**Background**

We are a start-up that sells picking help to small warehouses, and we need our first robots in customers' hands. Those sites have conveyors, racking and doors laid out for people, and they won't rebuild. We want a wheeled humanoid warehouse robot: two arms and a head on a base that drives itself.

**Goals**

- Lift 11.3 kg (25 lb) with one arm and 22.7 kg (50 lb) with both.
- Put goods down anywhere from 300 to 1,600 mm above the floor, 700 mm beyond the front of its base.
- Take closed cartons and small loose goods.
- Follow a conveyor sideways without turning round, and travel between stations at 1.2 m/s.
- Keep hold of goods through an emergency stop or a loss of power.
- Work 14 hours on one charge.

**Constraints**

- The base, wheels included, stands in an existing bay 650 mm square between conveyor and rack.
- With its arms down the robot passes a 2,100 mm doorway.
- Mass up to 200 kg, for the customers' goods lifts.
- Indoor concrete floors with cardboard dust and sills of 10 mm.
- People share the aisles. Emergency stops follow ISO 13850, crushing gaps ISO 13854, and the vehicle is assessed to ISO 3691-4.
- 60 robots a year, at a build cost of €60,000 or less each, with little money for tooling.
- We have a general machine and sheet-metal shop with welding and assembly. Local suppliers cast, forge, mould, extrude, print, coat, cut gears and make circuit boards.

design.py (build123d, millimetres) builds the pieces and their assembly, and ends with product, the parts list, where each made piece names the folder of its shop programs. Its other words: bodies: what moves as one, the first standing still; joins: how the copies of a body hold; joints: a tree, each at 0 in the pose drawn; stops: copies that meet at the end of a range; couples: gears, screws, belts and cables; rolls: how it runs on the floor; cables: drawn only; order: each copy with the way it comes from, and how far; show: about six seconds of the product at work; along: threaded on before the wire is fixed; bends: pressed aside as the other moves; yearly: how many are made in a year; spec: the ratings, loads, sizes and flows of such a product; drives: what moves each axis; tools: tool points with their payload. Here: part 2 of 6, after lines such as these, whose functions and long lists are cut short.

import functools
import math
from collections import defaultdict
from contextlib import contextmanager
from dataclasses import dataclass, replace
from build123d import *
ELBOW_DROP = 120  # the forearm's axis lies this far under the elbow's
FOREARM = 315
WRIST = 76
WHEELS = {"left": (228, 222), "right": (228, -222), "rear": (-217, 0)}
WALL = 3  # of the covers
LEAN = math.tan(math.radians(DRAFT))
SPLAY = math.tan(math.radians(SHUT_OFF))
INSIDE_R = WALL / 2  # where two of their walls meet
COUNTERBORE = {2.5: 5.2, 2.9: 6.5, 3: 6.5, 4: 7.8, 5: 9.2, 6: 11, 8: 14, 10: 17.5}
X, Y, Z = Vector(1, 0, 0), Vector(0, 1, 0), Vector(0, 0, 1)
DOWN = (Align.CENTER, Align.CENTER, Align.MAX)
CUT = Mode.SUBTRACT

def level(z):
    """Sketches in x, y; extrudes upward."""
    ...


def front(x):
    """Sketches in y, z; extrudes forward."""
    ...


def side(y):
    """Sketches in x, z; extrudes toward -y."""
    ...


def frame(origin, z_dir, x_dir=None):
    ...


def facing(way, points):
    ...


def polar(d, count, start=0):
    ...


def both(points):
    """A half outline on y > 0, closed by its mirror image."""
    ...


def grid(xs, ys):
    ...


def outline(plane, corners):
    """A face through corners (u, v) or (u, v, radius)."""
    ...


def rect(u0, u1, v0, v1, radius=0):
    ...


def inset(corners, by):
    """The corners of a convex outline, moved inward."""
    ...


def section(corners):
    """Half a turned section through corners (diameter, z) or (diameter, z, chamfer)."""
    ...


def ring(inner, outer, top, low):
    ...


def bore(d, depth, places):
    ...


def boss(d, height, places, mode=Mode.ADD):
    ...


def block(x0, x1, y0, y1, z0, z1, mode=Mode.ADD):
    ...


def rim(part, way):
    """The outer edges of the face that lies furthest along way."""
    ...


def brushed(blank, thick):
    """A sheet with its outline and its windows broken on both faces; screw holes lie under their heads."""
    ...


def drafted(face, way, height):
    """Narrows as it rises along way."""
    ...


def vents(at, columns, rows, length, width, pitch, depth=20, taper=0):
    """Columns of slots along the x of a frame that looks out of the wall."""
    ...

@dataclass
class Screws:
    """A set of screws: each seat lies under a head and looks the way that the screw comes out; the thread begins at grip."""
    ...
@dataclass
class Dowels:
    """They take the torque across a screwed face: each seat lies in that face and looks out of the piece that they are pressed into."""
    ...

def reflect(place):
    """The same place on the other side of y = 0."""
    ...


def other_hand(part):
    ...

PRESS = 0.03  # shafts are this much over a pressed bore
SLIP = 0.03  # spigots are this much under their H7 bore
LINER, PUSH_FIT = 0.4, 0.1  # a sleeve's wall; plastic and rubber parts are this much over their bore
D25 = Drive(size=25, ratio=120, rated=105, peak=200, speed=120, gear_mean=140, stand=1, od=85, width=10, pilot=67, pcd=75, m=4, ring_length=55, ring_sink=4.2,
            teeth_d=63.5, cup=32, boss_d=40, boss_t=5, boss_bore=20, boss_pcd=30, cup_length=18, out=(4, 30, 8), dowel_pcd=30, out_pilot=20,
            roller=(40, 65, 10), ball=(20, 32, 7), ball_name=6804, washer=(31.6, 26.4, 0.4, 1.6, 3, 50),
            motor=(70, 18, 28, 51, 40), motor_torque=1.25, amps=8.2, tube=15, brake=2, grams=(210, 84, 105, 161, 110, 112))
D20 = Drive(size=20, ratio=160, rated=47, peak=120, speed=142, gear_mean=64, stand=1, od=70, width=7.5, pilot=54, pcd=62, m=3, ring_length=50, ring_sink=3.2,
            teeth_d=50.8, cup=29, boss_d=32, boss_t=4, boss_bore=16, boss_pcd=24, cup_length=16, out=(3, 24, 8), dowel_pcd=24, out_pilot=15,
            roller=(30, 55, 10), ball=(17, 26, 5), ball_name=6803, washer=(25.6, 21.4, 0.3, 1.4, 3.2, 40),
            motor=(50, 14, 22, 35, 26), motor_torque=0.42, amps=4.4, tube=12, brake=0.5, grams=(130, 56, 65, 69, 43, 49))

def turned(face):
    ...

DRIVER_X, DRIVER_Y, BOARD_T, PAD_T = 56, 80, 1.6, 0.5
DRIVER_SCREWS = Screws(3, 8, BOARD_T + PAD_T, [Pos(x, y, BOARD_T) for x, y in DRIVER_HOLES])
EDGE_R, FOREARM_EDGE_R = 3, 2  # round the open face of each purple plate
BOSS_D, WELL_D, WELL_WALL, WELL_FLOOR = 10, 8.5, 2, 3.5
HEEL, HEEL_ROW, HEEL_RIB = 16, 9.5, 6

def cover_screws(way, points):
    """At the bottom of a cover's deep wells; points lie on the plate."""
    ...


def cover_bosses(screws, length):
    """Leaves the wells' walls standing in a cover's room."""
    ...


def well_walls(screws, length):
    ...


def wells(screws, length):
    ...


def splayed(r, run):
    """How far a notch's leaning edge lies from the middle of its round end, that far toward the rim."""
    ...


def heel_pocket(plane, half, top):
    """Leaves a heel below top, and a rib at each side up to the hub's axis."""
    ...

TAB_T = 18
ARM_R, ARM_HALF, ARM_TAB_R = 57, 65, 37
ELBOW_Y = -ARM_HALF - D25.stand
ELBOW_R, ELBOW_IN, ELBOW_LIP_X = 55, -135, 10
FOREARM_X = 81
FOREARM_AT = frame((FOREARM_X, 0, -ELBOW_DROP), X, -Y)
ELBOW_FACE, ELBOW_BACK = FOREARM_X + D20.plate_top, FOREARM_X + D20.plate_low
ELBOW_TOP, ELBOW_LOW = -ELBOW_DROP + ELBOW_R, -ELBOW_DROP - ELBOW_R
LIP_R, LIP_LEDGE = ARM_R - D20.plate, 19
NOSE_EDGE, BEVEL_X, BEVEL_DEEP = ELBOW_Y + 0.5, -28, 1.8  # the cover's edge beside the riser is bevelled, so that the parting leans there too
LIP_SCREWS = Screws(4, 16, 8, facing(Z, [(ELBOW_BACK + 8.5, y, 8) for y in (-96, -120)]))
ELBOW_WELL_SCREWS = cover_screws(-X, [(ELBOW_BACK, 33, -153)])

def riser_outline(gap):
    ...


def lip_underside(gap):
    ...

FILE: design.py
def make_elbow_lip_left():
    """Carries the plate's edge over the top of the riser."""
    with BuildPart() as lip:
        extrude(outline(side(ELBOW_Y), [(ELBOW_FACE, 0), (ELBOW_FACE, ARM_R, ARM_R), (ELBOW_LIP_X, ARM_R), *lip_underside(0)]), ELBOW_Y - ELBOW_IN)
        fillet([e for e in rim(lip, -Y) if (e.center() - Vector(ELBOW_FACE - ARM_R, ELBOW_IN, 0)).length > ARM_R - 1], 8)
        LIP_SCREWS.clear(50)
        half = COUNTERBORE[LIP_SCREWS.m] / 2
        for x, y, _ in (seat.position for seat in LIP_SCREWS.seats):  # the counterbores open forward over a ledge
            block(x, ELBOW_FACE, y - half, y + half, LIP_LEDGE, ARM_R, CUT)
    return lip.part


def make_elbow_lip_right():
    return other_hand(make_elbow_lip_left())


def elbow_skin(wall):
    rear, low, r, inner, outer = -ARM_R + wall, ELBOW_LOW + wall, ELBOW_R - wall, ELBOW_IN + wall, ELBOW_Y - wall
    lean = (ELBOW_BACK - rear) * LEAN
    with BuildPart() as nose:
        drafted(outline(front(ELBOW_BACK), [(outer - 5, low), (r, low, r), (r, ELBOW_TOP - wall, r), (outer - 5, ELBOW_TOP - wall)]), -X, ELBOW_BACK - rear)
        fillet(rim(nose, -X).sort_by(Axis.Y)[1:], 30 - wall)
    with BuildPart() as skin:
        extrude(outline(side(outer), [(ELBOW_BACK, low), (ELBOW_BACK, ARM_R - wall), (rear, ARM_R - wall - lean, ARM_R - wall), (rear, low + lean, 30 - wall)]), outer - inner)
        extrude(outline(level(low), [(ELBOW_BACK, inner), (ELBOW_BACK, outer), (rear, outer - lean), (rear, inner + lean)]), ARM_R - low, mode=Mode.INTERSECT)
        fillet(rim(skin, -Y).sort_by(Axis.X)[:-1], 12 - wall)
        if wall:
            fillet(rim(skin, Y).sort_by(Axis.X)[:-1], INSIDE_R)
        add(nose.part)
        if wall:
            well_walls(ELBOW_WELL_SCREWS, 120)
    return skin.part


def lip_notch(top, gap=0.4):
    return [(ELBOW_FACE, -gap), (ELBOW_FACE, top), (ELBOW_LIP_X - gap, top), *lip_underside(gap)]


def riser_notch():
    rear, low, r = riser_outline(0.5)[-1]
    return [(ELBOW_FACE, low), (ELBOW_FACE, splayed(LIP_R, ELBOW_FACE)), (rear, splayed(LIP_R, rear), LIP_R), (rear, low, r)]


def nose_bevel():
    run = ELBOW_BACK - BEVEL_X
    wide = run * SPLAY
    corners = [(NOSE_EDGE - wide / 4, ELBOW_TOP - 1.25 * BEVEL_DEEP), (NOSE_EDGE + 2 * wide, ELBOW_TOP + BEVEL_DEEP), (NOSE_EDGE - wide / 4, ELBOW_TOP + BEVEL_DEEP)]
    way = Vector(-run, 0, BEVEL_DEEP - run * LEAN)
    extrude(outline(front(ELBOW_BACK), corners), way.length, dir=way.normalized(), mode=CUT)


def make_elbow_cover_left():
    with BuildPart() as cover:
        add(elbow_skin(0))
        add(elbow_skin(WALL), mode=CUT)
        wells(ELBOW_WELL_SCREWS, 120)
        extrude(outline(side(ELBOW_Y + 1), lip_notch(70)), 80, mode=CUT)
        extrude(outline(side(NOSE_EDGE), riser_notch()), TAB_T + 1, mode=CUT)
        nose_bevel()
    return cover.part


def make_elbow_cover_right():
    return other_hand(make_elbow_cover_left())


# Forearm: a root plate on the forearm drive's hub, the inner plate, and the shelf that carries the wrist's yaw drive.
FOREARM_HALF, FOREARM_HIGH, FOREARM_PLATE_T, ROOT_T, ROOT_R = 55, 63, 10, 14, 30
FOREARM_BACK = FOREARM_PLATE_T - FOREARM_HALF
NOTCH_X, NOTCH_HALF, EAR_X, EAR_Y, EAR_TIP = 250, 31, 292, 42, 342
WRIST_R, YAW_Z, SHROUD_R = 40, 43, 38
YAW_AT = frame((FOREARM, 0, YAW_Z), Z, -X)
SHELF_LOW = YAW_Z + D20.plate_low
ROOT_AT = Pos(0, 0, ELBOW_DROP) * FOREARM_AT
FOREARM_OUTPUT = D20.output_screws(ROOT_T, 22).moved(ROOT_AT)
ROOT_SCREWS = Screws(5, 14, 4.5, facing(-Y, [(FOREARM_X + ROOT_T / 2, FOREARM_BACK - 4.5, z) for z in (-12, 0, 12)]))
ROOT_HEEL_SCREWS = Screws(5, 20, 11, facing(Y, [(FOREARM_X + ROOT_T + HEEL_ROW, FOREARM_BACK + 11, z) for z in (-12, 0, 12)]))
ROOT_DOWELS = Dowels(4, 12, facing(-Y, [(FOREARM_X + ROOT_T / 2, FOREARM_BACK, z) for z in (-23, 23)]))
SHELF_SCREWS = Screws(5, 14, 4.5, facing(-Y, [(x, FOREARM_BACK - 4.5, SHELF_LOW + D20.plate / 2) for x in (245, 262, 279)]))
SHELF_DOWELS = Dowels(4, 12, facing(-Y, [(x, FOREARM_BACK, SHELF_LOW + D20.plate / 2) for x in (253.5, 270.5)]))
WRIST_DRIVERS = [frame((x, FOREARM_BACK + PAD_T, 0), Y, -X) for x in (203, 141)]
FOREARM_COVER_SCREWS = cover_screws(Y, [(x, FOREARM_BACK, z) for x, z in ((104, 36), (104, -36), (272, 51))])
FOREARM_EAR_SCREWS = Screws(2.9, 9.5, 2, facing(Y, [(272, SHROUD_R + 2, -51)]), "Tapping")
SHROUD_SCREWS = Screws(2.9, 16, 8, facing(Z, [(262, y, SHELF_LOW + 8) for y in (-22, 28)]), "Tapping")


def root_outline(gap):
    r = ROOT_R + gap
    return [(FOREARM_BACK, -r), (r, -r, r), (r, r, r), (FOREARM_BACK, r)]


def make_forearm_root_left():
    with BuildPart() as root:
        extrude(outline(front(FOREARM_X), root_outline(0)), ROOT_T + HEEL)
        heel_pocket(Plane(frame((FOREARM_X + ROOT_T, 0, 0), X, -Z)), ROOT_R, FOREARM_BACK + ROOT_HEEL_SCREWS.grip)
        ROOT_HEEL_SCREWS.clear()
        D20.cut_pilot(ROOT_AT, ROOT_T)
        FOREARM_OUTPUT.clear()
        ROOT_SCREWS.tap()
        ROOT_DOWELS.tight()
    return root.part


def make_forearm_root_right():
    return other_hand(make_forearm_root_left())


def make_forearm_plate_left():
    h = FOREARM_HIGH
    with BuildPart() as plate:
        extrude(outline(side(FOREARM_BACK), [(FOREARM_X, -h, 6), (EAR_TIP, -h, 6), (EAR_TIP, 14 - h, 6), (EAR_X - 4, 14 - h, 8), (EAR_X - 4, h, 8), (FOREARM_X, h, 6)]), FOREARM_PLATE_T)
        fillet(rim(plate, -Y), FOREARM_EDGE_R)
        ROOT_SCREWS.clear(5.5)
        ROOT_HEEL_SCREWS.tap(through=FOREARM_PLATE_T)
        SHELF_SCREWS.clear(5.5)
        ROOT_DOWELS.loose()
        SHELF_DOWELS.loose()
        FOREARM_COVER_SCREWS.tap(through=FOREARM_PLATE_T)
        vents(frame((135, -FOREARM_HALF, 13 - h), -Y, Z), 1, 7, 15, 3.5, 6, 2 * FOREARM_PLATE_T)
        for at in WRIST_DRIVERS:
            DRIVER_SCREWS.moved(at).tap(through=FOREARM_PLATE_T)
    return plate.part


def make_forearm_plate_right():
    return other_hand(make_forearm_plate_left())


def make_wrist_shelf_left():
    tip = FOREARM + WRIST_R
    with BuildPart() as shelf:
        extrude(outline(level(SHELF_LOW), [(238, FOREARM_BACK), (286, FOREARM_BACK), (296, -WRIST_R, 8), (tip, -WRIST_R, WRIST_R), (tip, WRIST_R, WRIST_R), (306, WRIST_R, 10), (EAR_X, 37, 10), (238, 37, 6)]), D20.plate)
        D20.cut_seat(YAW_AT)
        SHELF_SCREWS.tap()
        SHELF_DOWELS.tight()
        SHROUD_SCREWS.clear(9)
    return shelf.part


def make_wrist_shelf_right():
    return other_hand(make_wrist_shelf_left())


def make_wrist_shroud_left():
    """Closes the forearm round the yaw drive."""
    corners, low = both([(NOTCH_X + 1, SHROUD_R, 4), (FOREARM + SHROUD_R, SHROUD_R, SHROUD_R)]), WALL + 1 - FOREARM_HIGH
    with BuildPart() as shroud:
        extrude(outline(level(low), corners), SHELF_LOW - low)
        extrude(outline(level(low), inset(corners, 2)), SHELF_LOW - low, mode=CUT)
        block(NOTCH_X + 2, 268, -37, 37, SHELF_LOW - 12, SHELF_LOW)
        block(266, 278, 26, 37, low, low + 14)
        SHROUD_SCREWS.tap()
        FOREARM_EAR_SCREWS.tap()
        block(NOTCH_X, NOTCH_X + 4, -24, 24, low, -20, CUT)  # cable way
    return shroud.part


def make_wrist_shroud_right():
    return other_hand(make_wrist_shroud_left())


def forearm_skin(wall):
    h = FOREARM_HIGH - wall
    with BuildPart() as skin:
        extrude(outline(side(FOREARM_HALF - wall), rect(FOREARM_X + wall, NOTCH_X - wall, -h, h)), FOREARM_HALF - wall - FOREARM_BACK)
        fillet(rim(skin, Y).sort_by(Axis.X)[1:], 18 - wall)
        extrude(outline(front(NOTCH_X - 25), [(FOREARM_BACK, -h), (EAR_Y - wall, -h, 6 - wall), (EAR_Y - wall, h, 6 - wall), (FOREARM_BACK, h)]), EAR_X - NOTCH_X + 25)
        if wall:
            cover_bosses(FOREARM_COVER_SCREWS, 120)
    return skin.part


def make_forearm_cover_left():
    ear = [(EAR_X - 1, FOREARM_BACK), (EAR_TIP, FOREARM_BACK), (EAR_TIP, -10, 24), (EAR_X - 1, EAR_Y - 6)]
    with BuildPart() as cover:
        add(forearm_skin(0))
        add(forearm_skin(WALL), mode=CUT)
        extrude([outline(level(z), ear) for z in (-FOREARM_HIGH, FOREARM_HIGH - WALL)], WALL)
        block(NOTCH_X, EAR_X + 1, 30, FOREARM_HALF, -NOTCH_HALF, NOTCH_HALF, CUT)
        extrude(outline(front(FOREARM_X), root_outline(0.5)), WALL, mode=CUT)
        FOREARM_COVER_SCREWS.clear(120)
        boss(BOSS_D, 2, FOREARM_EAR_SCREWS.at(FOREARM_EAR_SCREWS.grip))
        FOREARM_EAR_SCREWS.clear(5)
        vents(frame((135, -14, -FOREARM_HIGH), -Z, Y), 1, 7, 24, 2.5, 6, 10)
    return cover.part


def make_forearm_cover_right():
    return other_hand(make_forearm_cover_left())


# Wrist: a bridge on the yaw drive's hub, and the cheek that carries the pitch drive.
BRIDGE_T, PITCH_Y, WRIST_IN, WRIST_TOP, BRIDGE_EDGE = 13, 40, -66, 55, 5
WINDOW_R, WINDOW_WALL, EAVE_X = 16, 3, 42  # the cover's opening toward the yaw drive has edges 1 thick or more
BRIDGE_TOP, GROOVE_TURN = YAW_Z + BRIDGE_T, -45  # the cable groove leaves the hub aside, clear of the loaded neck
WRIST_AT = frame((WRIST, PITCH_Y, 0), Y, -X) * Rot(0, 0, 60)  # its lead looks up into the corner of the cover
CHEEK_FACE, CHEEK_BACK = PITCH_Y + D20.plate_top, PITCH_Y + D20.plate_low
BRIDGE_AT = frame((0, 0, YAW_Z), Z, X) * Rot(0, 0, 22.5 + GROOVE_TURN)  # the groove takes the eighth screw's place
YAW_OUTPUT = D20.output_screws(BRIDGE_T - 3, 16, 7).moved(BRIDGE_AT)
CHEEK_MIDDLE, CHEEK_SINK = (CHEEK_FACE + CHEEK_BACK) / 2, 5
CHEEK_SCREWS = Screws(5, 16, BRIDGE_T - CHEEK_SINK, facing(Z, [(x, CHEEK_MIDDLE, BRIDGE_TOP - CHEEK_SINK) for x in (50, 62)]))
CHEEK_DOWELS = Dowels(4, 12, facing(Z, [(x, CHEEK_MIDDLE, YAW_Z) for x in (40.5, 71.5)]))  # at the seat's ends, where they take the yaw drive's torque
WRIST_COVER_SCREWS = Screws(2.9, 16, BRIDGE_T - 3, facing(Z, [(x, 13, BRIDGE_TOP - 3) for x in (58, 70)]), "Tapping")


def make_wrist_bridge_left():
    """Carries the whole hand: 65 MPa with the rated load, under 90 as it clamps a carton, 220 when the pitch drive's brake slips; it yields at 240."""
    with BuildPart() as bridge:
        extrude(outline(level(YAW_Z), [(-22, -22, 22), (10, -22, 22), (40, BRIDGE_EDGE, 20), (WRIST, BRIDGE_EDGE, 3), (WRIST, CHEEK_FACE, 3), (26, CHEEK_FACE, 20), (-22, 14, 22)]), BRIDGE_T)
        D20.cut_pilot(BRIDGE_AT, BRIDGE_T)
        YAW_OUTPUT.clear(3)
        extrude(outline(Plane(Pos(0, 0, BRIDGE_TOP) * Rot(0, 0, GROOVE_TURN)), rect(0, 25, -3, 3)), -9, mode=CUT)
        CHEEK_SCREWS.clear(CHEEK_SINK)
        CHEEK_DOWELS.loose(through=BRIDGE_T)
        WRIST_COVER_SCREWS.clear(3)
    return bridge.part


def make_wrist_bridge_right():
    return other_hand(make_wrist_bridge_left())


def make_wrist_cheek_left():
    r = WRIST_R
    with BuildPart() as cheek:
        extrude(outline(side(CHEEK_FACE), [(WRIST - r, YAW_Z), (WRIST - r, -r, r), (WRIST + r, -r, r), (WRIST + r, YAW_Z, r)]), D20.plate)
        D20.cut_seat(WRIST_AT)
        CHEEK_SCREWS.tap()
        CHEEK_DOWELS.tight()
    return cheek.part


def make_wrist_cheek_right():
    return other_hand(make_wrist_cheek_left())


def wrist_skin(wall):
    r, top, rear = WRIST_R - wall, WRIST_TOP - wall, WRIST_R - WINDOW_WALL * bool(wall)
    with BuildPart() as skin:
        extrude(outline(side(CHEEK_BACK), [(WRIST - rear, top, 10 - wall), (WRIST - rear, -r, rear), (WRIST + r, -r, r), (WRIST + r, top, 38 - wall)]), CHEEK_BACK - WRIST_IN - wall)
        fillet(rim(skin, -Y), 8 - wall)
    return skin.part


def make_wrist_cover_left():
    with BuildPart() as cover:
        add(wrist_skin(0))
        add(wrist_skin(2), mode=CUT)
        boss(2 * WRIST_R + 2, YAW_Z + 60, [Pos(0, 0, -60)], CUT)  # passes round the yaw drive
        extrude(outline(front(30), [(-WINDOW_R, -WINDOW_R, WINDOW_R), (WINDOW_R, -WINDOW_R, WINDOW_R), (WINDOW_R, YAW_Z), (-WINDOW_R, YAW_Z)]), 15, mode=CUT)
        block(48, WRIST + 3, BRIDGE_EDGE - 3, CHEEK_BACK, YAW_Z - 7, WRIST_TOP - 1)  # a tray under the bridge
        block(30, 48, -22, CHEEK_BACK, YAW_Z - 1, WRIST_TOP - 2, CUT)
        block(30, EAVE_X, -22, CHEEK_BACK, YAW_Z, WRIST_TOP, CUT)
        extrude(outline(level(YAW_Z), [(30, -6), (45, BRIDGE_EDGE - 0.6), (WRIST + 0.4, BRIDGE_EDGE - 0.6), (WRIST + 0.4, CHEEK_FACE), (30, CHEEK_FACE)]), BRIDGE_T, mode=CUT)
        WRIST_COVER_SCREWS.tap()
    return cover.part


def make_wrist_cover_right():
    return other_hand(make_wrist_cover_left())


# Hand: a wide thumb and two fingers, geared together, with a suction cup between them.
# The pads pinch with 55 N at the servo's stall and 18 N all day, and the cup holds 42 N: both are for light goods. Full loads hang on the fingers, along the knuckles' pins,
# or are clamped between the shut hands' rubber backs: at their rated torques twist and wrist press with 177 N a side, where 22.7 kg need 140 at a friction of 0.8.
HAND_T, HAND_HALF, PALM_T, PALM_REAR, PALM_FRONT = 9, 46, 8, 60, 90
PALM_IN = HAND_HALF - PALM_T
RELIEF_HALF, RELIEF_TOP = 28, SHROUD_R + 1 - WRIST  # the cover passes the wrist's shroud when the hand points straight down
KNUCKLE_X, KNUCKLE_Y, KNUCKLE_R, KNUCKLE_PIN, PIN_LENGTH = 112, 20, 13, 8, 90
GEAR_Z, GEAR_TOP, GEAR_TEETH, PINION_TEETH = 26, PALM_IN - 1, 40, 28  # module 1
BACKLASH = 0.1
GEAR_TURN = 90 / GEAR_TEETH  # a quarter tooth off its screws, so that one gear serves both knuckles
PINION_X = KNUCKLE_X - (GEAR_TEETH + PINION_TEETH) / 2
FINGER_T, FINGER_LENGTH, FINGER_SHUT, FINGER_OPEN, PAD_THICK = 5, 123, 11, 80, 8
CUP_Z, CUP_D, CUP_LENGTH, POST_REAR, POST_FRONT = -25, 40, 49, 103, 121  # the cup's lip stands 20 before the open fingers
# Bus servo: the horn's face lies on z = 0 and the case runs toward -x.
SERVO_NOSE, SERVO_TAIL, SERVO_HALF, SERVO_HIGH, HORN_D, HORN_T = 20, 38, 17, 44, 24, 2.5
SERVO_HOLES = grid((SERVO_NOSE - 4, 4 - SERVO_TAIL), (-13, 13))
HAND_AT = frame((0, PITCH_Y, 0), Y, X) * Rot(0, 0, 22.5)
HAND_SERVO_AT = frame((PINION_X, KNUCKLE_Y, GEAR_Z), Z, Y)
KNUCKLES_AT = {s: Pos(KNUCKLE_X, s * KNUCKLE_Y, 0) * Rot(0, 0, -s * FINGER_SHUT) for s in (1, -1)}
WRIST_OUTPUT = D20.output_screws(HAND_T, 16, 7).moved(HAND_AT)
PALM_SCREWS = Screws(4, 12, 4.5, facing(Y, [(x, PITCH_Y + 4.5, z) for x, z in grid((68, 82), (-PALM_IN - 3, PALM_IN + 3))]))
HAND_COVER_SCREWS = Screws(4, 10, WALL, [reflect(at) for at in PALM_SCREWS.at(PALM_SCREWS.grip - WALL)], "Button")
HAND_CAP_SCREWS = Screws(3, 8, 2, facing(Y, [(50, PITCH_Y + HAND_T + 2, z) for z in (-27, 0, 27)]), "Button")
GEAR_SCREWS = Screws(3, 14, 7.5, facing(Z, [(x, y, GEAR_Z + 7.5) for x, y in polar(18, 3, 60)]))
FINGER_SCREWS = Screws(4, 12, FINGER_T, facing(Y, [(17, KNUCKLE_R + FINGER_T, z) for z in (-17.5, -7.5, 7.5, 17.5)]), "Button")
POST_SCREWS = Screws(3, 8, 4.5, facing(-Z, [(x, 0, -PALM_IN - 4.5) for x in (107, 117)]))
PUMP_SCREWS = Screws(3, 8, 4.5, facing(-Z, [(76, y, -PALM_IN - 4.5) for y in (-14, 14)]))


def horn_screws(grip, length):
    return Screws(2.5, length, grip, [Pos(x, y, grip) for x, y in polar(16, 4, 45)])


def servo_screws(face, grip, length):
    """Into the case's horn side, its back or its nose."""
    seats = {"top": facing(Z, [(x, y, grip - HORN_T) for x, y in SERVO_HOLES]), "back": facing(-Z, [(x, y, -HORN_T - SERVO_HIGH - grip) for x, y in SERVO_HOLES]),
             "nose": facing(X, [(SERVO_NOSE + grip, y, z) for y, z in grid((-7, 7), (-14, -35))])}
    return Screws(2.5, length, grip, seats[face])


HAND_SERVO_SCREWS = servo_screws("nose", 6, 10).moved(HAND_SERVO_AT)
PINION_SCREWS = horn_screws(7, 10)
SERVO_THREADS = [servo_screws(face, 0, 4) for face in ("top", "back", "nose")]
HORN_THREADS = horn_screws(0, 3)


def make_servo_case():
    with BuildPart() as case:
        extrude(outline(level(-HORN_T - SERVO_HIGH), rect(-SERVO_TAIL, SERVO_NOSE, -SERVO_HALF, SERVO_HALF, 3)), SERVO_HIGH)
        bore(HORN_D + 0.2, 4.1, [Pos(0, 0, -HORN_T)])
        for screws in SERVO_THREADS:
            screws.tap(through=5)
    return case.part


def make_servo_horn():
    with BuildPart() as horn:
        Cylinder(HORN_D / 2, HORN_T + 4, align=DOWN)
        HORN_THREADS.tap(through=4)
    return horn.part


def make_hand_plate_left():
    face = PITCH_Y + HAND_T
    with BuildPart() as plate:
        extrude(outline(side(face), both([(-30, 30, 30), (22, 30, 30), (58, HAND_HALF, 10), (PALM_FRONT, HAND_HALF, 4)])), HAND_T)
        D20.cut_pilot(HAND_AT, HAND_T)
        WRIST_OUTPUT.clear()
        extrude(outline(side(face), [(0, 2.7), (26, 2.7, 10), (70, -25), (66, -29), (24, -2.7, 5), (0, -2.7)]), 6, mode=CUT)  # cable groove
        bore(12, HAND_T, [frame((69, face, -28), Y)])
        PALM_SCREWS.clear(4.5)
        HAND_SERVO_SCREWS.clear(3)
        HAND_CAP_SCREWS.tap(through=HAND_T)
    return plate.part


def make_hand_plate_right():
    return other_hand(make_hand_plate_left())


def make_hand_cap_left():
    with BuildPart() as cap:
        extrude(outline(side(PITCH_Y + HAND_T + 2), both([(40, 30, 10), (60, HAND_HALF, 10), (PALM_FRONT, HAND_HALF, 4)])), 2)
        chamfer(rim(cap, Y), 0.8)
        HAND_CAP_SCREWS.clear()
    return cap.part


def make_hand_cap_right():
    return other_hand(make_hand_cap_left())


def palm_plate(low):
    with BuildPart() as plate:
        extrude(outline(level(low), both([(PALM_REAR, PITCH_Y), (PALM_FRONT, PITCH_Y, 4), (104, 30, 10), (KNUCKLE_X + 10, 30, 10)])), PALM_T)
        boss(KNUCKLE_PIN + 2, PALM_T, [Pos(KNUCKLE_X, y, low) for y in (-KNUCKLE_Y, KNUCKLE_Y)], CUT)
        PALM_SCREWS.tap()
        PALM_SCREWS.mirrored().tap()
    return plate.part


def make_palm_top():
    with BuildPart() as plate:
        add(palm_plate(PALM_IN))
    return plate.part


def make_palm_bottom():
    with BuildPart() as plate:
        add(palm_plate(-HAND_HALF))
        POST_SCREWS.clear(3.5)
        PUMP_SCREWS.clear(3.5)
    return plate.part


def make_hand_cover_left():
    with BuildPart() as cover:
        extrude(outline(level(-HAND_HALF), [(PALM_REAR - WALL, PITCH_Y - 0.5), (PALM_REAR - WALL, -PITCH_Y - WALL, 3), (PALM_FRONT, -PITCH_Y - WALL), (PALM_FRONT, -PITCH_Y),
                                            (PALM_REAR - 0.3, -PITCH_Y), (PALM_REAR - 0.3, PITCH_Y - 0.5)]), 2 * HAND_HALF)
        block(PALM_REAR - WALL, PALM_REAR, -RELIEF_HALF, RELIEF_HALF, -HAND_HALF, RELIEF_TOP, CUT)
        HAND_COVER_SCREWS.clear()
    return cover.part


def make_hand_cover_right():
    return other_hand(make_hand_cover_left())


def make_knuckle_left():
    r = KNUCKLE_R
    with BuildPart() as knuckle:
        extrude(outline(level(1 - PALM_IN), [(-r, -r, r), (5.5, -r, r), (24, 4, 3), (24, r), (-r, r, r)]), GEAR_Z + PALM_IN - 1)
        bore(KNUCKLE_PIN - PRESS, 70, [Pos(0, 0, GEAR_Z)])
        GEAR_SCREWS.tap()
        FINGER_SCREWS.tap(through=20)
    return knuckle.part


def make_knuckle_right():
    return other_hand(make_knuckle_left())


def involute(teeth, z):
    """A spur gear of module 1 and 20 degrees, with a tooth on +x."""
    pitch_r, pressure = teeth / 2, math.radians(20)
    base_r, root_r, tip_r = pitch_r * math.cos(pressure), pitch_r - 1.25, pitch_r + 1
    unwound = lambda r: math.tan(a := math.acos(min(base_r / r, 1))) - a
    half = lambda r: (math.pi / 2 - BACKLASH) / teeth + unwound(pitch_r) - unwound(r)
    point = lambda r, a: Vector(r * math.cos(a), r * math.sin(a), z)
    edges = []
    for k in range(teeth):
        a, step = 2 * math.pi * k / teeth, 2 * math.pi / teeth
        rising, falling = ([point(r, a + s * half(r)) for r in (root_r, pitch_r, tip_r)[::-s]] for s in (-1, 1))
        edges += [Edge.make_three_point_arc(*rising), Edge.make_line(rising[-1], falling[0]), Edge.make_three_point_arc(*falling), Edge.make_line(falling[-1], point(root_r, a + step - half(root_r)))]
    return Face(Wire(edges))


def make_finger_gear():
    with BuildPart() as gear:
        extrude(involute(GEAR_TEETH, GEAR_Z), GEAR_TOP - GEAR_Z)
        bore(KNUCKLE_PIN + SLIP, GEAR_TOP - GEAR_Z, [Pos(0, 0, GEAR_TOP)])
        GEAR_SCREWS.moved(Rot(0, 0, -GEAR_TURN)).clear(3.5)
    return gear.part


def make_finger_pinion():
    with BuildPart() as pinion:
        extrude(involute(PINION_TEETH, 0), GEAR_TOP - GEAR_Z)
        bore(7, 20, [Pos(0, 0, 15)])
        PINION_SCREWS.clear(4)
    return pinion.part


def make_knuckle_pin():
    return turned(section([(0, PIN_LENGTH), (KNUCKLE_PIN, PIN_LENGTH, 0.6), (KNUCKLE_PIN, 0, 0.6), (0, 0)]))


def make_knuckle_bush():
    return turned(section([(KNUCKLE_PIN + 0.05, -0.9), (15, -0.9), (15, 0), (KNUCKLE_PIN + 2 + PUSH_FIT, 0), (KNUCKLE_PIN + 2 + PUSH_FIT, 7), (KNUCKLE_PIN + 0.05, 7)]))


FINGER_EDGE = [(2, 24, 3), (24, 24, 3), (34, HAND_HALF, 8), (72, HAND_HALF - 4, 30), (FINGER_LENGTH, 8, 6)]
BACK_PAD_T = 3
PAD_EDGE = [(88, 27, 3), (FINGER_LENGTH - 3, 6.5, 2)]


def make_thumb():
    with BuildPart() as thumb:
        extrude(outline(side(KNUCKLE_R + FINGER_T), both(FINGER_EDGE)), FINGER_T)
        FINGER_SCREWS.clear()
    return brushed(thumb.part, FINGER_T)


def make_finger():
    with BuildPart() as finger:
        extrude(outline(side(KNUCKLE_R + FINGER_T), [*FINGER_EDGE[:-1], (FINGER_LENGTH, 8, 4), (FINGER_LENGTH, 1, 2), (2, 1, 2)]), FINGER_T)
        FINGER_SCREWS.clear()
    return brushed(finger.part, FINGER_T)


def make_finger_pad():
    with BuildPart() as pad:
        extrude(outline(side(KNUCKLE_R), [*PAD_EDGE, (FINGER_LENGTH - 3, 1.5, 1), (88, 1.5, 3)]), PAD_THICK)
    return pad.part


def make_back_pad():
    """Bears on the carton"""
    with BuildPart() as pad:
        extrude(outline(side(KNUCKLE_R + FINGER_T + BACK_PAD_T), [(38, HAND_HALF - 4, 6), (70, HAND_HALF - 7, 26), (FINGER_LENGTH - 3, 6.5, 2), (FINGER_LENGTH - 3, 2, 1), (38, 2, 3)]), BACK_PAD_T)
    return pad.part


def make_cup_post():
    with BuildPart() as post:
        extrude(outline(level(-PALM_IN), rect(POST_REAR, POST_FRONT, -6, 6, 1)), 21)
        bore(8, 9, [frame((POST_FRONT, 0, CUP_Z), X)])  # M8 for the suction cup
        bore(6.8, 12, [frame((POST_FRONT, 0, CUP_Z), X)])
        bore(4.2, POST_FRONT - POST_REAR, [frame((POST_FRONT, 0, CUP_Z), X)])
        POST_SCREWS.tap()
    return post.part


def make_suction_cup():
    """Its bellows shorten by 18 as it grips"""
    folds = [(CUP_D - 3, 19), (22, 26), (CUP_D - 3, 33), (22, 40), (CUP_D, CUP_LENGTH)]
    return turned(section([(4, -7), (8, -7), (8, 0), (12, 0), (12, 12), *folds, *((d - 4, z) for d, z in reversed(folds)), (8, 12), (4, 12)]))


def make_vacuum_pump():
    with BuildPart() as pump:
        extrude(outline(level(-PALM_IN), rect(64, 92, -22, 22, 3)), 16)
        boss(4.15, POST_REAR + 6 - 92, [frame((92, 0, CUP_Z), X)])
        bore(2, POST_REAR + 6 - 92, [frame((POST_REAR + 6, 0, CUP_Z), X)])
        PUMP_SCREWS.tap(through=5)
    return pump.part


# ---------------------------------------------------------------- base
PLAN = both([(300, 250, 9), (260, 290, 9), (-152, 290, 9), (-300, 70, 9)])  # over the bands
BAND_T, BAND_HIGH, SKIRT_T, RIM_T = 4, 26, 2, 3
BAND_SEAM_X, SEAM, SKIRT_SHORT = 28, 0.6, 2.2  # the bands meet in the middle of each side, the skirts at its rear corner
SKIRT_LOW, DECK_TOP, DECK_T = 55, 330, 6
FLOOR_LOW, CHASSIS_LOW, PLATE_T = SKIRT_LOW, 206, 12
FLOOR_TOP, CHASSIS_TOP, DECK_LOW = FLOOR_LOW + PLATE_T, CHASSIS_LOW + PLATE_T, DECK_TOP - DECK_T
ARCH_X, ARCH_Y, ARCH_TOP, REAR_ARCH = 160, 140, 208, 88
INSIDE = inset(PLAN, BAND_T + SKIRT_T)
FRONT_WALL = frame((PLAN[0][0], 0, 0), X, Y)  # frames on the outside of the bands: x along the wall, y up
SIDE_WALL = frame((0, PLAN[1][1], 0), Y, -X)
SLANT = Vector(PLAN[3][0] - PLAN[2][0], PLAN[3][1] - PLAN[2][1]).normalized()
SLANT_WALL = frame((*PLAN[3][:2], 0), (SLANT.Y, -SLANT.X, 0), SLANT)
PANELS_LOW, PANELS_TOP = ARCH_TOP + BAND_HIGH + 2, DECK_TOP + 1 - BAND_HIGH
REAR_PANEL_AT = Pos(-129, (PANELS_LOW + PANELS_TOP) / 2, -BAND_T)
WHEEL_R, TYRE_HALF, WELL_R = 82.5, 31, 89
STEER_Z, STEER_ANGLE, SEAT_D = 188, 90, 120
STEER_AT = frame((0, 0, STEER_Z), -Z, X)
STEER_TURN = {"left": 180, "right": 180, "rear": -90}  # where each drive's leads look
LOW_PILLARS = [(x, s * y) for x, y in ((268, 95), (139, 268), (-160, 205)) for s in (1, -1)]  # the battery slides out between them
MAST_PILLARS = grid((-150, 10), (-85, 85))
DECK_POSTS = [(x, s * y) for x, y in ((10, 150), (-125, 200)) for s in (1, -1)]
CASTORS = [(-125, 240), (-125, -240)]
SILL, CASTOR_GAP, CASTOR_BALL = 10, 12, 30  # the highest sill that it crosses passes under the castors
MAST_FOOT_LOW, MAST_LOW, MAST_TOP, COLUMN_TOP = 310, 322, 1749, 1765
PULLEY_X, PULLEY_Z, IDLER_Z = -45, 265, 1802
BRACKET_Y, BRACKET_T = 24, 15


def band_screws(z, length):
    spots = [(FRONT_WALL, 30), (FRONT_WALL, 118), (SIDE_WALL, -135), (SIDE_WALL, -52), (SIDE_WALL, 0), (SIDE_WALL, 130), (SLANT_WALL, -235), (SLANT_WALL, -115)]
    return Screws(3, length, BAND_T + SKIRT_T, [wall * Pos(u, z, 0) for wall, u in spots], "Button")


LOW_BAND_SCREWS = band_screws(FLOOR_LOW + PLATE_T / 2, 12)
TOP_BAND_SCREWS = band_screws(DECK_LOW + DECK_T / 2, 12)
PILLAR_LOW_SCREWS = Screws(8, 25, PLATE_T, facing(-Z, [(x, y, FLOOR_LOW) for x, y in LOW_PILLARS]))
PILLAR_TOP_SCREWS = Screws(8, 25, PLATE_T, facing(Z, [(x, y, CHASSIS_TOP) for x, y in LOW_PILLARS]))
MAST_PILLAR_LOW_SCREWS = Screws(8, 25, PLATE_T, facing(-Z, [(x, y, CHASSIS_LOW) for x, y in MAST_PILLARS]))
MAST_PILLAR_TOP_SCREWS = Screws(8, 25, MAST_LOW - MAST_FOOT_LOW, facing(Z, [(x, y, MAST_LOW) for x, y in MAST_PILLARS]))
POST_LOW_SCREWS = Screws(6, 22, PLATE_T, facing(-Z, [(x, y, CHASSIS_LOW) for x, y in DECK_POSTS]))
POST_TOP_SCREWS = Screws(6, 16, DECK_T, facing(Z, [(x, y, DECK_TOP) for x, y in DECK_POSTS]))
BATTERY_X, BATTERY_HALF, BATTERY_END, BATTERY_HIGH, BATTERY_LIP = 5, 123, 230, 129, 6
BATTERY_AT, BATTERY_PLUG_Z, BATTERY_WAY = Pos(BATTERY_X, 0, FLOOR_TOP), 150, -270
BATTERY_RAILS = [BATTERY_AT * Pos(s * (BATTERY_HALF + 5), 0) for s in (1, -1)]
BATTERY_CLAMPS = [BATTERY_AT, BATTERY_AT * Rot(0, 0, 180)]  # the left one is the stop
BATTERY_RAIL_SCREWS = Screws(4, 16, 8, [Pos(0, y, 8) for y in (-160, -55, 55, 160)])
BATTERY_CLAMP_SCREWS = Screws(6, 22, BATTERY_LIP + 8, [Pos(x, BATTERY_END + 18, BATTERY_LIP + 8) for x in (-65, 65)])
CASTOR_SCREWS = Screws(5, 12, 3, facing(-Z, [(x, y, -3) for x, y in polar(48, 3)]))
SEAT_SCREWS = Screws(6, 25, PLATE_T, facing(Z, [(x, y, CHASSIS_TOP) for x, y in polar(104, 4, 45)]))
BRACKET_SCREWS = Screws(8, 25, PLATE_T, facing(-Z, [(PULLEY_X + x, BRACKET_Y + BRACKET_T / 2, CHASSIS_LOW) for x in (-42, 42)]))


def on_chassis(x, y, turn=0):
    return Pos(x, y, CHASSIS_TOP) * Rot(0, 0, turn)


BASE_DRIVERS = {name: on_chassis(*at) * Pos(0, 0, PAD_T) for name, at in {
    "left steering": (130, 200, 180), "right steering": (130, -200, 180), "rear steering": (-205, -105, -90),
    "left wheel": (200, 118, -90), "right wheel": (200, -118, 90), "rear wheel": (-205, 105, 90)}.items()}
POWER_X, POWER_Y, POWER_SPACER = 110, 170, 6
FUSE_X, FUSE_PEG = -29, 6.4  # the ATO holders' first pins, and their pegs from there
POWER_AT = on_chassis(110, 0) * Pos(0, 0, POWER_SPACER)
POWER_SCREWS = Screws(3, 14, BOARD_T + POWER_SPACER, [Pos(x, y, BOARD_T) for x, y in grid((5 - POWER_X / 2, POWER_X / 2 - 5), (5 - POWER_Y / 2, POWER_Y / 2 - 5))])
POWER_SOCKETS = {"plus": (42, 14), "minus": (42, -14), "lift": (-44, 55), "left": (-44, 18), "right": (-44, -19), "wheels": (-44, -54),
                 "resistor": (22, -74), "precharge": (44, 42), "supply": (-22, -76), "stop": (-22, 76), "hold": (12, -47)}

# Bought boxes with two ears: length, width, height
MODULES = {"Main contactor": (46, 46, 58), "Main fuse": (60, 24, 30), "Safety relay": (90, 45, 70), "Converter": (74, 58, 28), "Braking resistor": (70, 30, 20), "Lift amplifier": (80, 56, 34),
           "Computer": (170, 90, 62), "Router": (70, 80, 30), "Torso hub": (70, 34, 26), "Bus terminator": (40, 20, 16),
           "Minus busbar": (60, 20, 24), "Control fuse": (60, 24, 30), "Buffer battery": (108, 54, 68), "Safety scanner": (80, 80, 58)}
CONTACTORS = [on_chassis(222, y, 90) for y in (-38, 38)]
BASE_MODULES = {"Main fuse": on_chassis(100, -118), "Safety relay": on_chassis(-65, -151), "Converter": on_chassis(-45, -208),
                "Braking resistor": on_chassis(55, -200, 90), "Lift amplifier": on_chassis(55, 190, 90), "Bus terminator": on_chassis(115, 105),
                "Minus busbar": on_chassis(110, -145), "Control fuse": on_chassis(-112, -252), "Buffer battery": on_chassis(-70, -96)}
# Three laser scanners hang head down through the floor plate. They look out under the skirt, and each sees what the wheels hide from the others
SCANNERS = [Pos(x, y, FLOOR_TOP) * Rot(0, 0, turn) for x, y, turn in ((184, 0, -90), (-172, 135, 90), (-172, -135, -90))]
SCANNER_HEAD_D, SCANNER_LOW = 70, 28
SCANNER_WAYS = [at * Pos(MODULES["Safety scanner"][0] / 4, 0, CHASSIS_TOP - FLOOR_TOP) for at in SCANNERS]
GROMMET_D = 14


def ear_screws(name):
    reach = MODULES[name][0] / 2 + 6
    return Screws(4, 8, 2, [Pos(x, 0, 2) for x in (-reach, reach)])


def make_module(name):
    length, width, height = MODULES[name]
    with BuildPart() as module:
        extrude(outline(level(0), rect(-length / 2, length / 2, -width / 2, width / 2, 3)), height)
        extrude(outline(level(0), rect(-length / 2 - 12, length / 2 + 12, -8, 8, 4)), 2)
        for x in (-length / 4, length / 4):  # keyed sockets
            block(x - 7, x + 7, -7, 7, height - 6, height, CUT)
        ear_screws(name).clear()
    return module.part


def make_safety_scanner():
    with BuildPart() as scanner:
        add(make_module("Safety scanner"))
        revolve(section([(0, 0), (SCANNER_HEAD_D, 0), (SCANNER_HEAD_D, -PLATE_T), (SCANNER_HEAD_D - 10, -PLATE_T), (SCANNER_HEAD_D, SCANNER_LOW - FLOOR_TOP, 2), (0, SCANNER_LOW - FLOOR_TOP)]), Axis.Z)
    return scanner.part


def make_grommet():
    way, outer = GROMMET_D - 3, GROMMET_D + PUSH_FIT
    return turned(section([(way, 1.5), (GROMMET_D + 3, 1.5), (GROMMET_D + 3, 0), (outer, 0), (outer, -PLATE_T), (way, -PLATE_T)]))


def make_floor_plate():
    with BuildPart() as plate:
        extrude(outline(level(FLOOR_LOW), INSIDE), PLATE_T)
        boss(2 * WELL_R, PLATE_T, [Pos(x, y, FLOOR_LOW) for x, y in WHEELS.values()], CUT)
        for s in (1, -1):
            block(ARCH_X - 8, 310, *sorted((s * (ARCH_Y - 8), s * 300)), FLOOR_LOW, FLOOR_TOP, CUT)
        block(-310, -240, -170, 170, FLOOR_LOW, FLOOR_TOP, CUT)
        PILLAR_LOW_SCREWS.clear()
        bore(SCANNER_HEAD_D + 2, PLATE_T, SCANNERS)
        for at in SCANNERS:
            ear_screws("Safety scanner").moved(at).tap(through=PLATE_T)
        for screws in (*map(BATTERY_RAIL_SCREWS.moved, BATTERY_RAILS), *map(BATTERY_CLAMP_SCREWS.moved, BATTERY_CLAMPS)):
            screws.tap(through=PLATE_T)
        extrude([outline(level(FLOOR_LOW), rect(BATTERY_X - 85, BATTERY_X + 85, y - 60, y + 60, 15)) for y in (-145, 0, 145)], PLATE_T, mode=CUT)  # the battery closes these
        for x, y in CASTORS:
            CASTOR_SCREWS.moved(Pos(x, y, FLOOR_LOW)).tap(through=PLATE_T)
        LOW_BAND_SCREWS.tap()
        LOW_BAND_SCREWS.mirrored().tap()
    return brushed(plate.part, PLATE_T)


def make_chassis_plate():
    with BuildPart() as plate:
        extrude(outline(level(CHASSIS_LOW), inset(PLAN, BAND_T + SKIRT_T + 1)), PLATE_T)
        for x, y in WHEELS.values():
            boss(D25.od + 2, PLATE_T, [Pos(x, y, CHASSIS_LOW)], CUT)
            SEAT_SCREWS.moved(Pos(x, y)).clear()
        extrude(outline(level(CHASSIS_LOW), rect(BATTERY_X - 16, BATTERY_X + 16, -300, BATTERY_WAY + 8, 6)), PLATE_T, mode=CUT)  # the battery's leads
        extrude(outline(level(CHASSIS_LOW), rect(PULLEY_X - 45, PULLEY_X + 35, 120, 250, 15)), PLATE_T, mode=CUT)  # air for the lift motor
        boss(12, PLATE_T, [Pos(*tuple(seat.position)[:2], CHASSIS_LOW) for seat in BATTERY_CLAMP_SCREWS.moved(BATTERY_CLAMPS[1]).seats], CUT)  # the key reaches the battery's clamp
        bore(GROMMET_D, PLATE_T, SCANNER_WAYS)
        for screws in (PILLAR_TOP_SCREWS, MAST_PILLAR_LOW_SCREWS, POST_LOW_SCREWS, BRACKET_SCREWS, BRACKET_SCREWS.mirrored()):
            screws.clear()
        for at in BASE_DRIVERS.values():
            DRIVER_SCREWS.moved(at).tap(through=PLATE_T)
        POWER_SCREWS.moved(POWER_AT).tap(through=PLATE_T)
        for name, at in (*BASE_MODULES.items(), *(("Main contactor", at) for at in CONTACTORS)):
            ear_screws(name).moved(at).tap(through=PLATE_T)
    return brushed(plate.part, PLATE_T)


def pillar(d, length, m, engaged):
    with BuildPart() as part:
        revolve(section([(0, length), (d, length, 0.5), (d, 0, 0.5), (0, 0)]), Axis.Z)
        Screws(m, engaged, 0, [Pos(0, 0, length), Rot(180, 0, 0)]).tap()
    return part.part


def make_base_pillar():
    return pillar(20, CHASSIS_LOW - FLOOR_TOP, 8, 15)


def make_mast_pillar():
    return pillar(25, MAST_FOOT_LOW - CHASSIS_TOP, 8, 15)


def make_deck_post():
    return pillar(16, DECK_LOW - CHASSIS_TOP, 6, 11)


def make_battery():
    """A pack with a lip at each end; its handle and its plug, which is the service disconnect, look to the right."""
    end = BATTERY_END
    with BuildPart() as battery:
        extrude(outline(level(0), rect(-BATTERY_HALF, BATTERY_HALF, -end, end, 10)), BATTERY_HIGH)
        extrude(outline(front(-80), [(-end - 10, 0), (end + 10, 0), (end + 10, BATTERY_LIP - 2), (end + 6, BATTERY_LIP), (-end - 10, BATTERY_LIP)]), 160)
        block(-23, 23, -end - 14, -end, BATTERY_PLUG_Z - FLOOR_TOP - 11, BATTERY_PLUG_Z - FLOOR_TOP + 11)
        extrude(outline(level(40), rect(-52, 52, -end - 36, -end + 8, 8)) - outline(level(40), rect(-44, 44, -end - 28, -end + 4, 3)), 8)
    return battery.part


def make_battery_rail():
    with BuildPart() as rail:
        extrude(outline(level(0), both([(-4.5, 180), (-2, 200), (2, 200), (4.5, 180)])), BATTERY_RAIL_SCREWS.grip)
        BATTERY_RAIL_SCREWS.clear()
    return rail.part


def make_battery_clamp():
    """Its heel stands on the floor plate and its toe on the battery's lip."""
    end, top = BATTERY_END, BATTERY_CLAMP_SCREWS.grip
    with BuildPart() as clamp:
        extrude(outline(level(0), rect(-76, 76, end, end + 32, 3)), top)
        block(-76, 76, end, end + 26, 0, BATTERY_LIP, CUT)
        BATTERY_CLAMP_SCREWS.clear()
    return clamp.part


def make_castor():
    """A rigid ball unit that catches the robot if it leans aside by 4 degrees."""
    centre = CASTOR_GAP + CASTOR_BALL / 2 - FLOOR_LOW
    with BuildPart() as castor:
        revolve(section([(0, 0), (60, 0), (60, -3), (36, -3), (36, centre - 3, 3), (0, centre - 3)]), Axis.Z)
        with Locations((0, 0, centre)):
            Sphere(CASTOR_BALL / 2)
        CASTOR_SCREWS.clear()
    return castor.part


def make_power_board():
    with BuildPart() as board:
        extrude(outline(level(0), rect(-POWER_X / 2, POWER_X / 2, -POWER_Y / 2, POWER_Y / 2, 3)), BOARD_T)
        bore(3.2, BOARD_T, POWER_SCREWS.seats)
        bore(2.4, BOARD_T, [Pos(FUSE_X + FUSE_PEG, POWER_SOCKETS[line][1], BOARD_T) for line in ("lift", "left", "right", "wheels")])
    return board.part


def make_board_spacer():
    return turned(ring(3.2, 6, POWER_SPACER, 0))


def arches(grown, radius):
    """Cuts the left wheel arches, or takes what lies within grown of them."""
    top = ARCH_TOP + grown
    with BuildPart() as part:
        extrude(outline(side(310), [(ARCH_X - grown, 0), (320, 0), (320, top), (ARCH_X - grown, top, radius)]), 310)
        extrude(outline(front(0), [(ARCH_Y - grown, 0), (320, 0), (320, top), (ARCH_Y - grown, top, radius)]), 320, mode=Mode.INTERSECT)
        extrude(outline(Plane(SLANT_WALL * Pos(0, 0, -70)), [(-REAR_ARCH - grown, 0), (90, 0), (90, top), (-REAR_ARCH - grown, top, radius)]), 80)
    return part.part


def base_wall(by, hand):
    """The corners of one half of the base, that far inside the bands' outside."""
    corners = [(x, hand * y) for x, y, _ in inset(PLAN, by)[:4]]
    return [(corners[0][0], 0), *corners, (corners[-1][0], 0)]


def wall_strip(outer, inner, low, high):
    """The left half of a ring round the base, between two distances from the bands' outside."""
    with BuildPart() as strip:
        extrude(outline(level(low), inset(PLAN, outer)), high - low)
        extrude(outline(level(low), inset(PLAN, inner)), high - low, mode=CUT)
        block(-310, 310, -300, SEAM / 2, low, high, CUT)
    return strip.part


def skirt_line(rear, hand=1):
    """The corners of a front or a rear skirt's outside."""
    first, *corners, last = (Vector(*corner) for corner in base_wall(BAND_T, 1))
    line = [corners[2] + SLANT * SKIRT_SHORT, corners[3], last + Y * SEAM / 2] if rear else [first + Y * SEAM / 2, *corners[:2], corners[2] + X * SKIRT_SHORT]
    return [(p.X, hand * p.Y) for p in line]


def skirt_sheet(rear):
    with BuildPart() as skirt:
        folded(level(SKIRT_LOW), skirt_line(rear), DECK_TOP - SKIRT_LOW, SKIRT_T, PLAN[0][2] - BAND_T)
        add(arches(0, 4), mode=CUT)
        LOW_BAND_SCREWS.clear()
        TOP_BAND_SCREWS.clear()
    return brushed(skirt.part, SKIRT_T)


def make_skirt_left():
    return skirt_sheet(False)


def make_skirt_right():
    return other_hand(make_skirt_left())


def make_rear_skirt_left():
    return skirt_sheet(True)


def make_rear_skirt_right():
    return other_hand(make_rear_skirt_left())


def band_line(rear, hand):
    """The corners of a front or a rear band's outside."""
    corners, seam = base_wall(0, hand), (BAND_SEAM_X, hand * PLAN[1][1])
    return [seam, *corners[3:]] if rear else [*corners[:3], seam]


def cut_at_seam(rear):
    start, end = (BAND_SEAM_X - SEAM / 2, 320) if rear else (-320, BAND_SEAM_X + SEAM / 2)
    block(start, end, 0, 300, 0, DECK_TOP + RIM_T, CUT)


def lower_band(rear):
    with BuildPart() as band:
        add(arches(BAND_HIGH, 24))
        block(-310, 310, 0, 300, SKIRT_LOW, SKIRT_LOW + BAND_HIGH)
        add(wall_strip(0, BAND_T, SKIRT_LOW, DECK_TOP), mode=Mode.INTERSECT)
        add(arches(0, 4), mode=CUT)
        LOW_BAND_SCREWS.clear()
        cut_at_seam(rear)
    return brushed(band.part, BAND_T)


def make_lower_band_left():
    return lower_band(False)


def make_lower_band_right():
    return other_hand(make_lower_band_left())


def make_rear_lower_band_left():
    return lower_band(True)


def make_rear_lower_band_right():
    return other_hand(make_rear_lower_band_left())


def upper_band(rear):
    with BuildPart() as band:
        add(wall_strip(0, BAND_T, DECK_TOP + RIM_T - BAND_HIGH, DECK_TOP + RIM_T))
        TOP_BAND_SCREWS.clear()
        cut_at_seam(rear)
    return brushed(band.part, BAND_T)


def make_upper_band_left():
    return upper_band(False)


def make_upper_band_right():
    return other_hand(make_upper_band_left())


def make_rear_upper_band_left():
    return upper_band(True)


def make_rear_upper_band_right():
    return other_hand(make_rear_upper_band_left())


def make_deck_rim():
    with BuildPart() as strip:
        extrude(outline(level(DECK_TOP), inset(PLAN, BAND_T + 0.3)), RIM_T)
        extrude(outline(level(DECK_TOP), [(x, y, 6) for x, y, _ in inset(PLAN, 22)]), RIM_T, mode=CUT)
        block(-310, COLUMN_FRONT + 1, -300, 300, DECK_TOP, DECK_TOP + RIM_T, CUT)
    return brushed(strip.part, RIM_T)


def make_corner_panel_left():
    """Over each front wheel."""
    with BuildPart() as panel:
        add(wall_strip(BAND_T - SKIRT_T, BAND_T, PANELS_LOW, PANELS_TOP))
        block(ARCH_X - 45, 310, ARCH_Y - 5, 300, 0, DECK_TOP, Mode.INTERSECT)
    return brushed(panel.part, SKIRT_T)


def make_corner_panel_right():
    return other_hand(make_corner_panel_left())


def make_rear_panel():
    """Over the rear wheel's arch, on each slant wall."""
    half = (PANELS_TOP - PANELS_LOW) / 2
    with BuildPart() as panel:
        extrude(outline(level(0), rect(-121, 121, -half, half, 2)), SKIRT_T)
    return brushed(panel.part, SKIRT_T)


# Foot cover: sloping flanks with a handle on each, open in front for the column.
COLUMN_REAR, COLUMN_FRONT, COLUMN_HALF = -187, 28, 112
FOOT_WALL, FOOT_R, FOOT_HALF, FOOT_LIP, FOOT_TOP, FOOT_TOP_HALF = 2, 5, 282, 348, 525, 135
FOOT_PROFILE = [(s * y, z) for s in (1, -1) for y, z in [(FOOT_HALF, DECK_TOP), (FOOT_HALF, FOOT_LIP), (FOOT_TOP_HALF, FOOT_TOP)][::s]]
FOOT_PLAN = [corner[:2] for corner in inset(PLAN, PLAN[1][1] - FOOT_HALF)[2:4]]
FOOT_BACK = both([tuple(Vector(*corner[:2]) + SLANT * trim)[:2] for corner, trim in zip(inset(PLAN, PLAN[1][1] - FOOT_HALF + 2)[2:4], (3, 0))])
FLANK = Vector(0, FOOT_TOP - FOOT_LIP, FOOT_HALF - FOOT_TOP_HALF).normalized()
FLANK_AT = frame((0, FOOT_TOP_HALF, FOOT_TOP), FLANK, -X)
HANDLE_AT = FLANK_AT * Pos(125, -30, 0)
FACET = [(COLUMN_FRONT, 475), (-32, FOOT_TOP)]
FACET_AT = frame((COLUMN_FRONT, 0, FACET[0][1]), (FACET[1][1] - FACET[0][1], 0, FACET[0][0] - FACET[1][0]), Y)
SWITCH_AT = FACET_AT * Pos(130, 30, 0)
CHARGE_AT = frame((FOOT_BACK[1][0], 0, 440), -X)
RELEASE_BUTTONS = facing(-X, [(FOOT_BACK[1][0], y, 490) for y in (39, 13, -13, -39)])  # they lift the brakes of left arm, lift, wheels and right arm
BUTTON_HOLE = 16.2
RAIL_OUT = FOOT_HALF - FOOT_WALL
FOOT_SCREWS = Screws(4, 8, FOOT_WALL, facing(Y, [(x, FOOT_HALF, DECK_TOP + 8) for x in (-130, -35)]), "Button")
FOOT_RAIL_SCREWS = Screws(4, 12, 7, facing(Z, [(x, RAIL_OUT - 7, DECK_TOP + 7) for x in (-115, -50)]))
ON_SLANT = SLANT_WALL * Pos(-247, 0, -2) * SIDE_WALL.inverse()  # from a side's foot rail to that behind the foot cover's back
HANDLE_SCREWS = Screws(4, 10, 2 + FOOT_WALL, [Pos(x, -8, 2) for x in (-38, 0, 38)], "Button")


def make_deck():
    with BuildPart() as deck:
        extrude(outline(level(DECK_LOW), INSIDE), DECK_T)
        extrude(outline(level(DECK_LOW), rect(-320, COLUMN_FRONT + 1, -COLUMN_HALF - 3, COLUMN_HALF + 3, 2)), DECK_T, mode=CUT)
        extrude([outline(level(DECK_LOW), rect(-105, -8, y - 55, y + 55, 12)) for y in (-192, 192)], DECK_T, mode=CUT)  # under the foot cover; saves weight
        POST_TOP_SCREWS.clear()
        for screws in (TOP_BAND_SCREWS, TOP_BAND_SCREWS.mirrored()):
            screws.tap()
        for screws in (FOOT_RAIL_SCREWS, FOOT_RAIL_SCREWS.moved(ON_SLANT)):
            screws.tap(through=DECK_T)
            screws.mirrored().tap(through=DECK_T)
    return brushed(deck.part, DECK_T)


def make_foot_rail():
    with BuildPart() as rail:
        block(-140, -25, RAIL_OUT - 14, RAIL_OUT, DECK_TOP, DECK_TOP + 14)
        FOOT_RAIL_SCREWS.clear(7)
        FOOT_SCREWS.tap()
    return rail.part


def folded(plane, corners, length, thick=FOOT_WALL, radius=FOOT_R):
    """A sheet along an open line on its outside; it lies to the left of the line."""
    points = [Vector(*corner) for corner in corners]
    lefts = [Z.cross((b - a).normalized()) for a, b in zip(points, points[1:])]
    inner = [p + (u + v) * (thick / (1 + u.dot(v))) for p, u, v in zip(points, lefts[:1] + lefts, lefts + lefts[-1:])]
    rounded = lambda run, r: [(p.X, p.Y, r * (0 < k < len(run) - 1)) for k, p in enumerate(run)]
    extrude(outline(plane, rounded(points, radius) + rounded(inner[::-1], radius - thick)), length)


def square_cut(*outlines):
    """Keeps what lies behind these faces, so that each edge stands square to its sheet."""
    with BuildPart() as kept:
        for face in outlines:
            extrude(face, 7, both=True)
    add(kept.part, mode=Mode.INTERSECT)


def foot_ceiling(y):
    """The underside of the hood's flank."""
    return FOOT_TOP - (y - FOOT_TOP_HALF) * FLANK.Y / FLANK.Z - FOOT_WALL / FLANK.Z


def foot_width(z):
    return FOOT_TOP_HALF + (foot_ceiling(FOOT_TOP_HALF) - z) * FLANK.Z / FLANK.Y


def make_foot_hood():
    (lip_x, _), (rear_x, rear_y) = FOOT_PLAN
    top_y = FOOT_TOP_HALF - FOOT_R / 2
    top_x = rear_x + (top_y - rear_y) * SLANT.X / SLANT.Y
    down = lambda z: (FOOT_TOP - z) / FLANK.Y
    flank = [(top_x, -4), (top_x, 3), (lip_x, down(FOOT_LIP) - 3), (lip_x, down(FOOT_LIP) + 4), (COLUMN_FRONT, down(FOOT_LIP) + 4), (COLUMN_FRONT, down(FACET[0][1])), (FACET[1][0], 3), (FACET[1][0], -4)]
    sides = [outline(Plane(FLANK_AT), [(-x, -s) for x, s in flank]), outline(side(FOOT_HALF), rect(lip_x, COLUMN_FRONT, DECK_TOP, FOOT_LIP))]
    with BuildPart() as hood:
        folded(front(rear_x), FOOT_PROFILE, COLUMN_FRONT - rear_x)
        square_cut(outline(level(FOOT_TOP), both([(rear_x, rear_y), (top_x, top_y), (FACET[1][0], top_y)])), *sides, *(face.mirror(Plane.XZ) for face in sides))
        block(COLUMN_REAR - 1.5, 40, -COLUMN_HALF - 1, COLUMN_HALF + 1, DECK_TOP, FOOT_TOP, CUT)
        for screws in (HANDLE_SCREWS.moved(HANDLE_AT), FOOT_SCREWS):
            screws.clear()
            screws.mirrored().clear()
    return brushed(hood.part, FOOT_WALL)
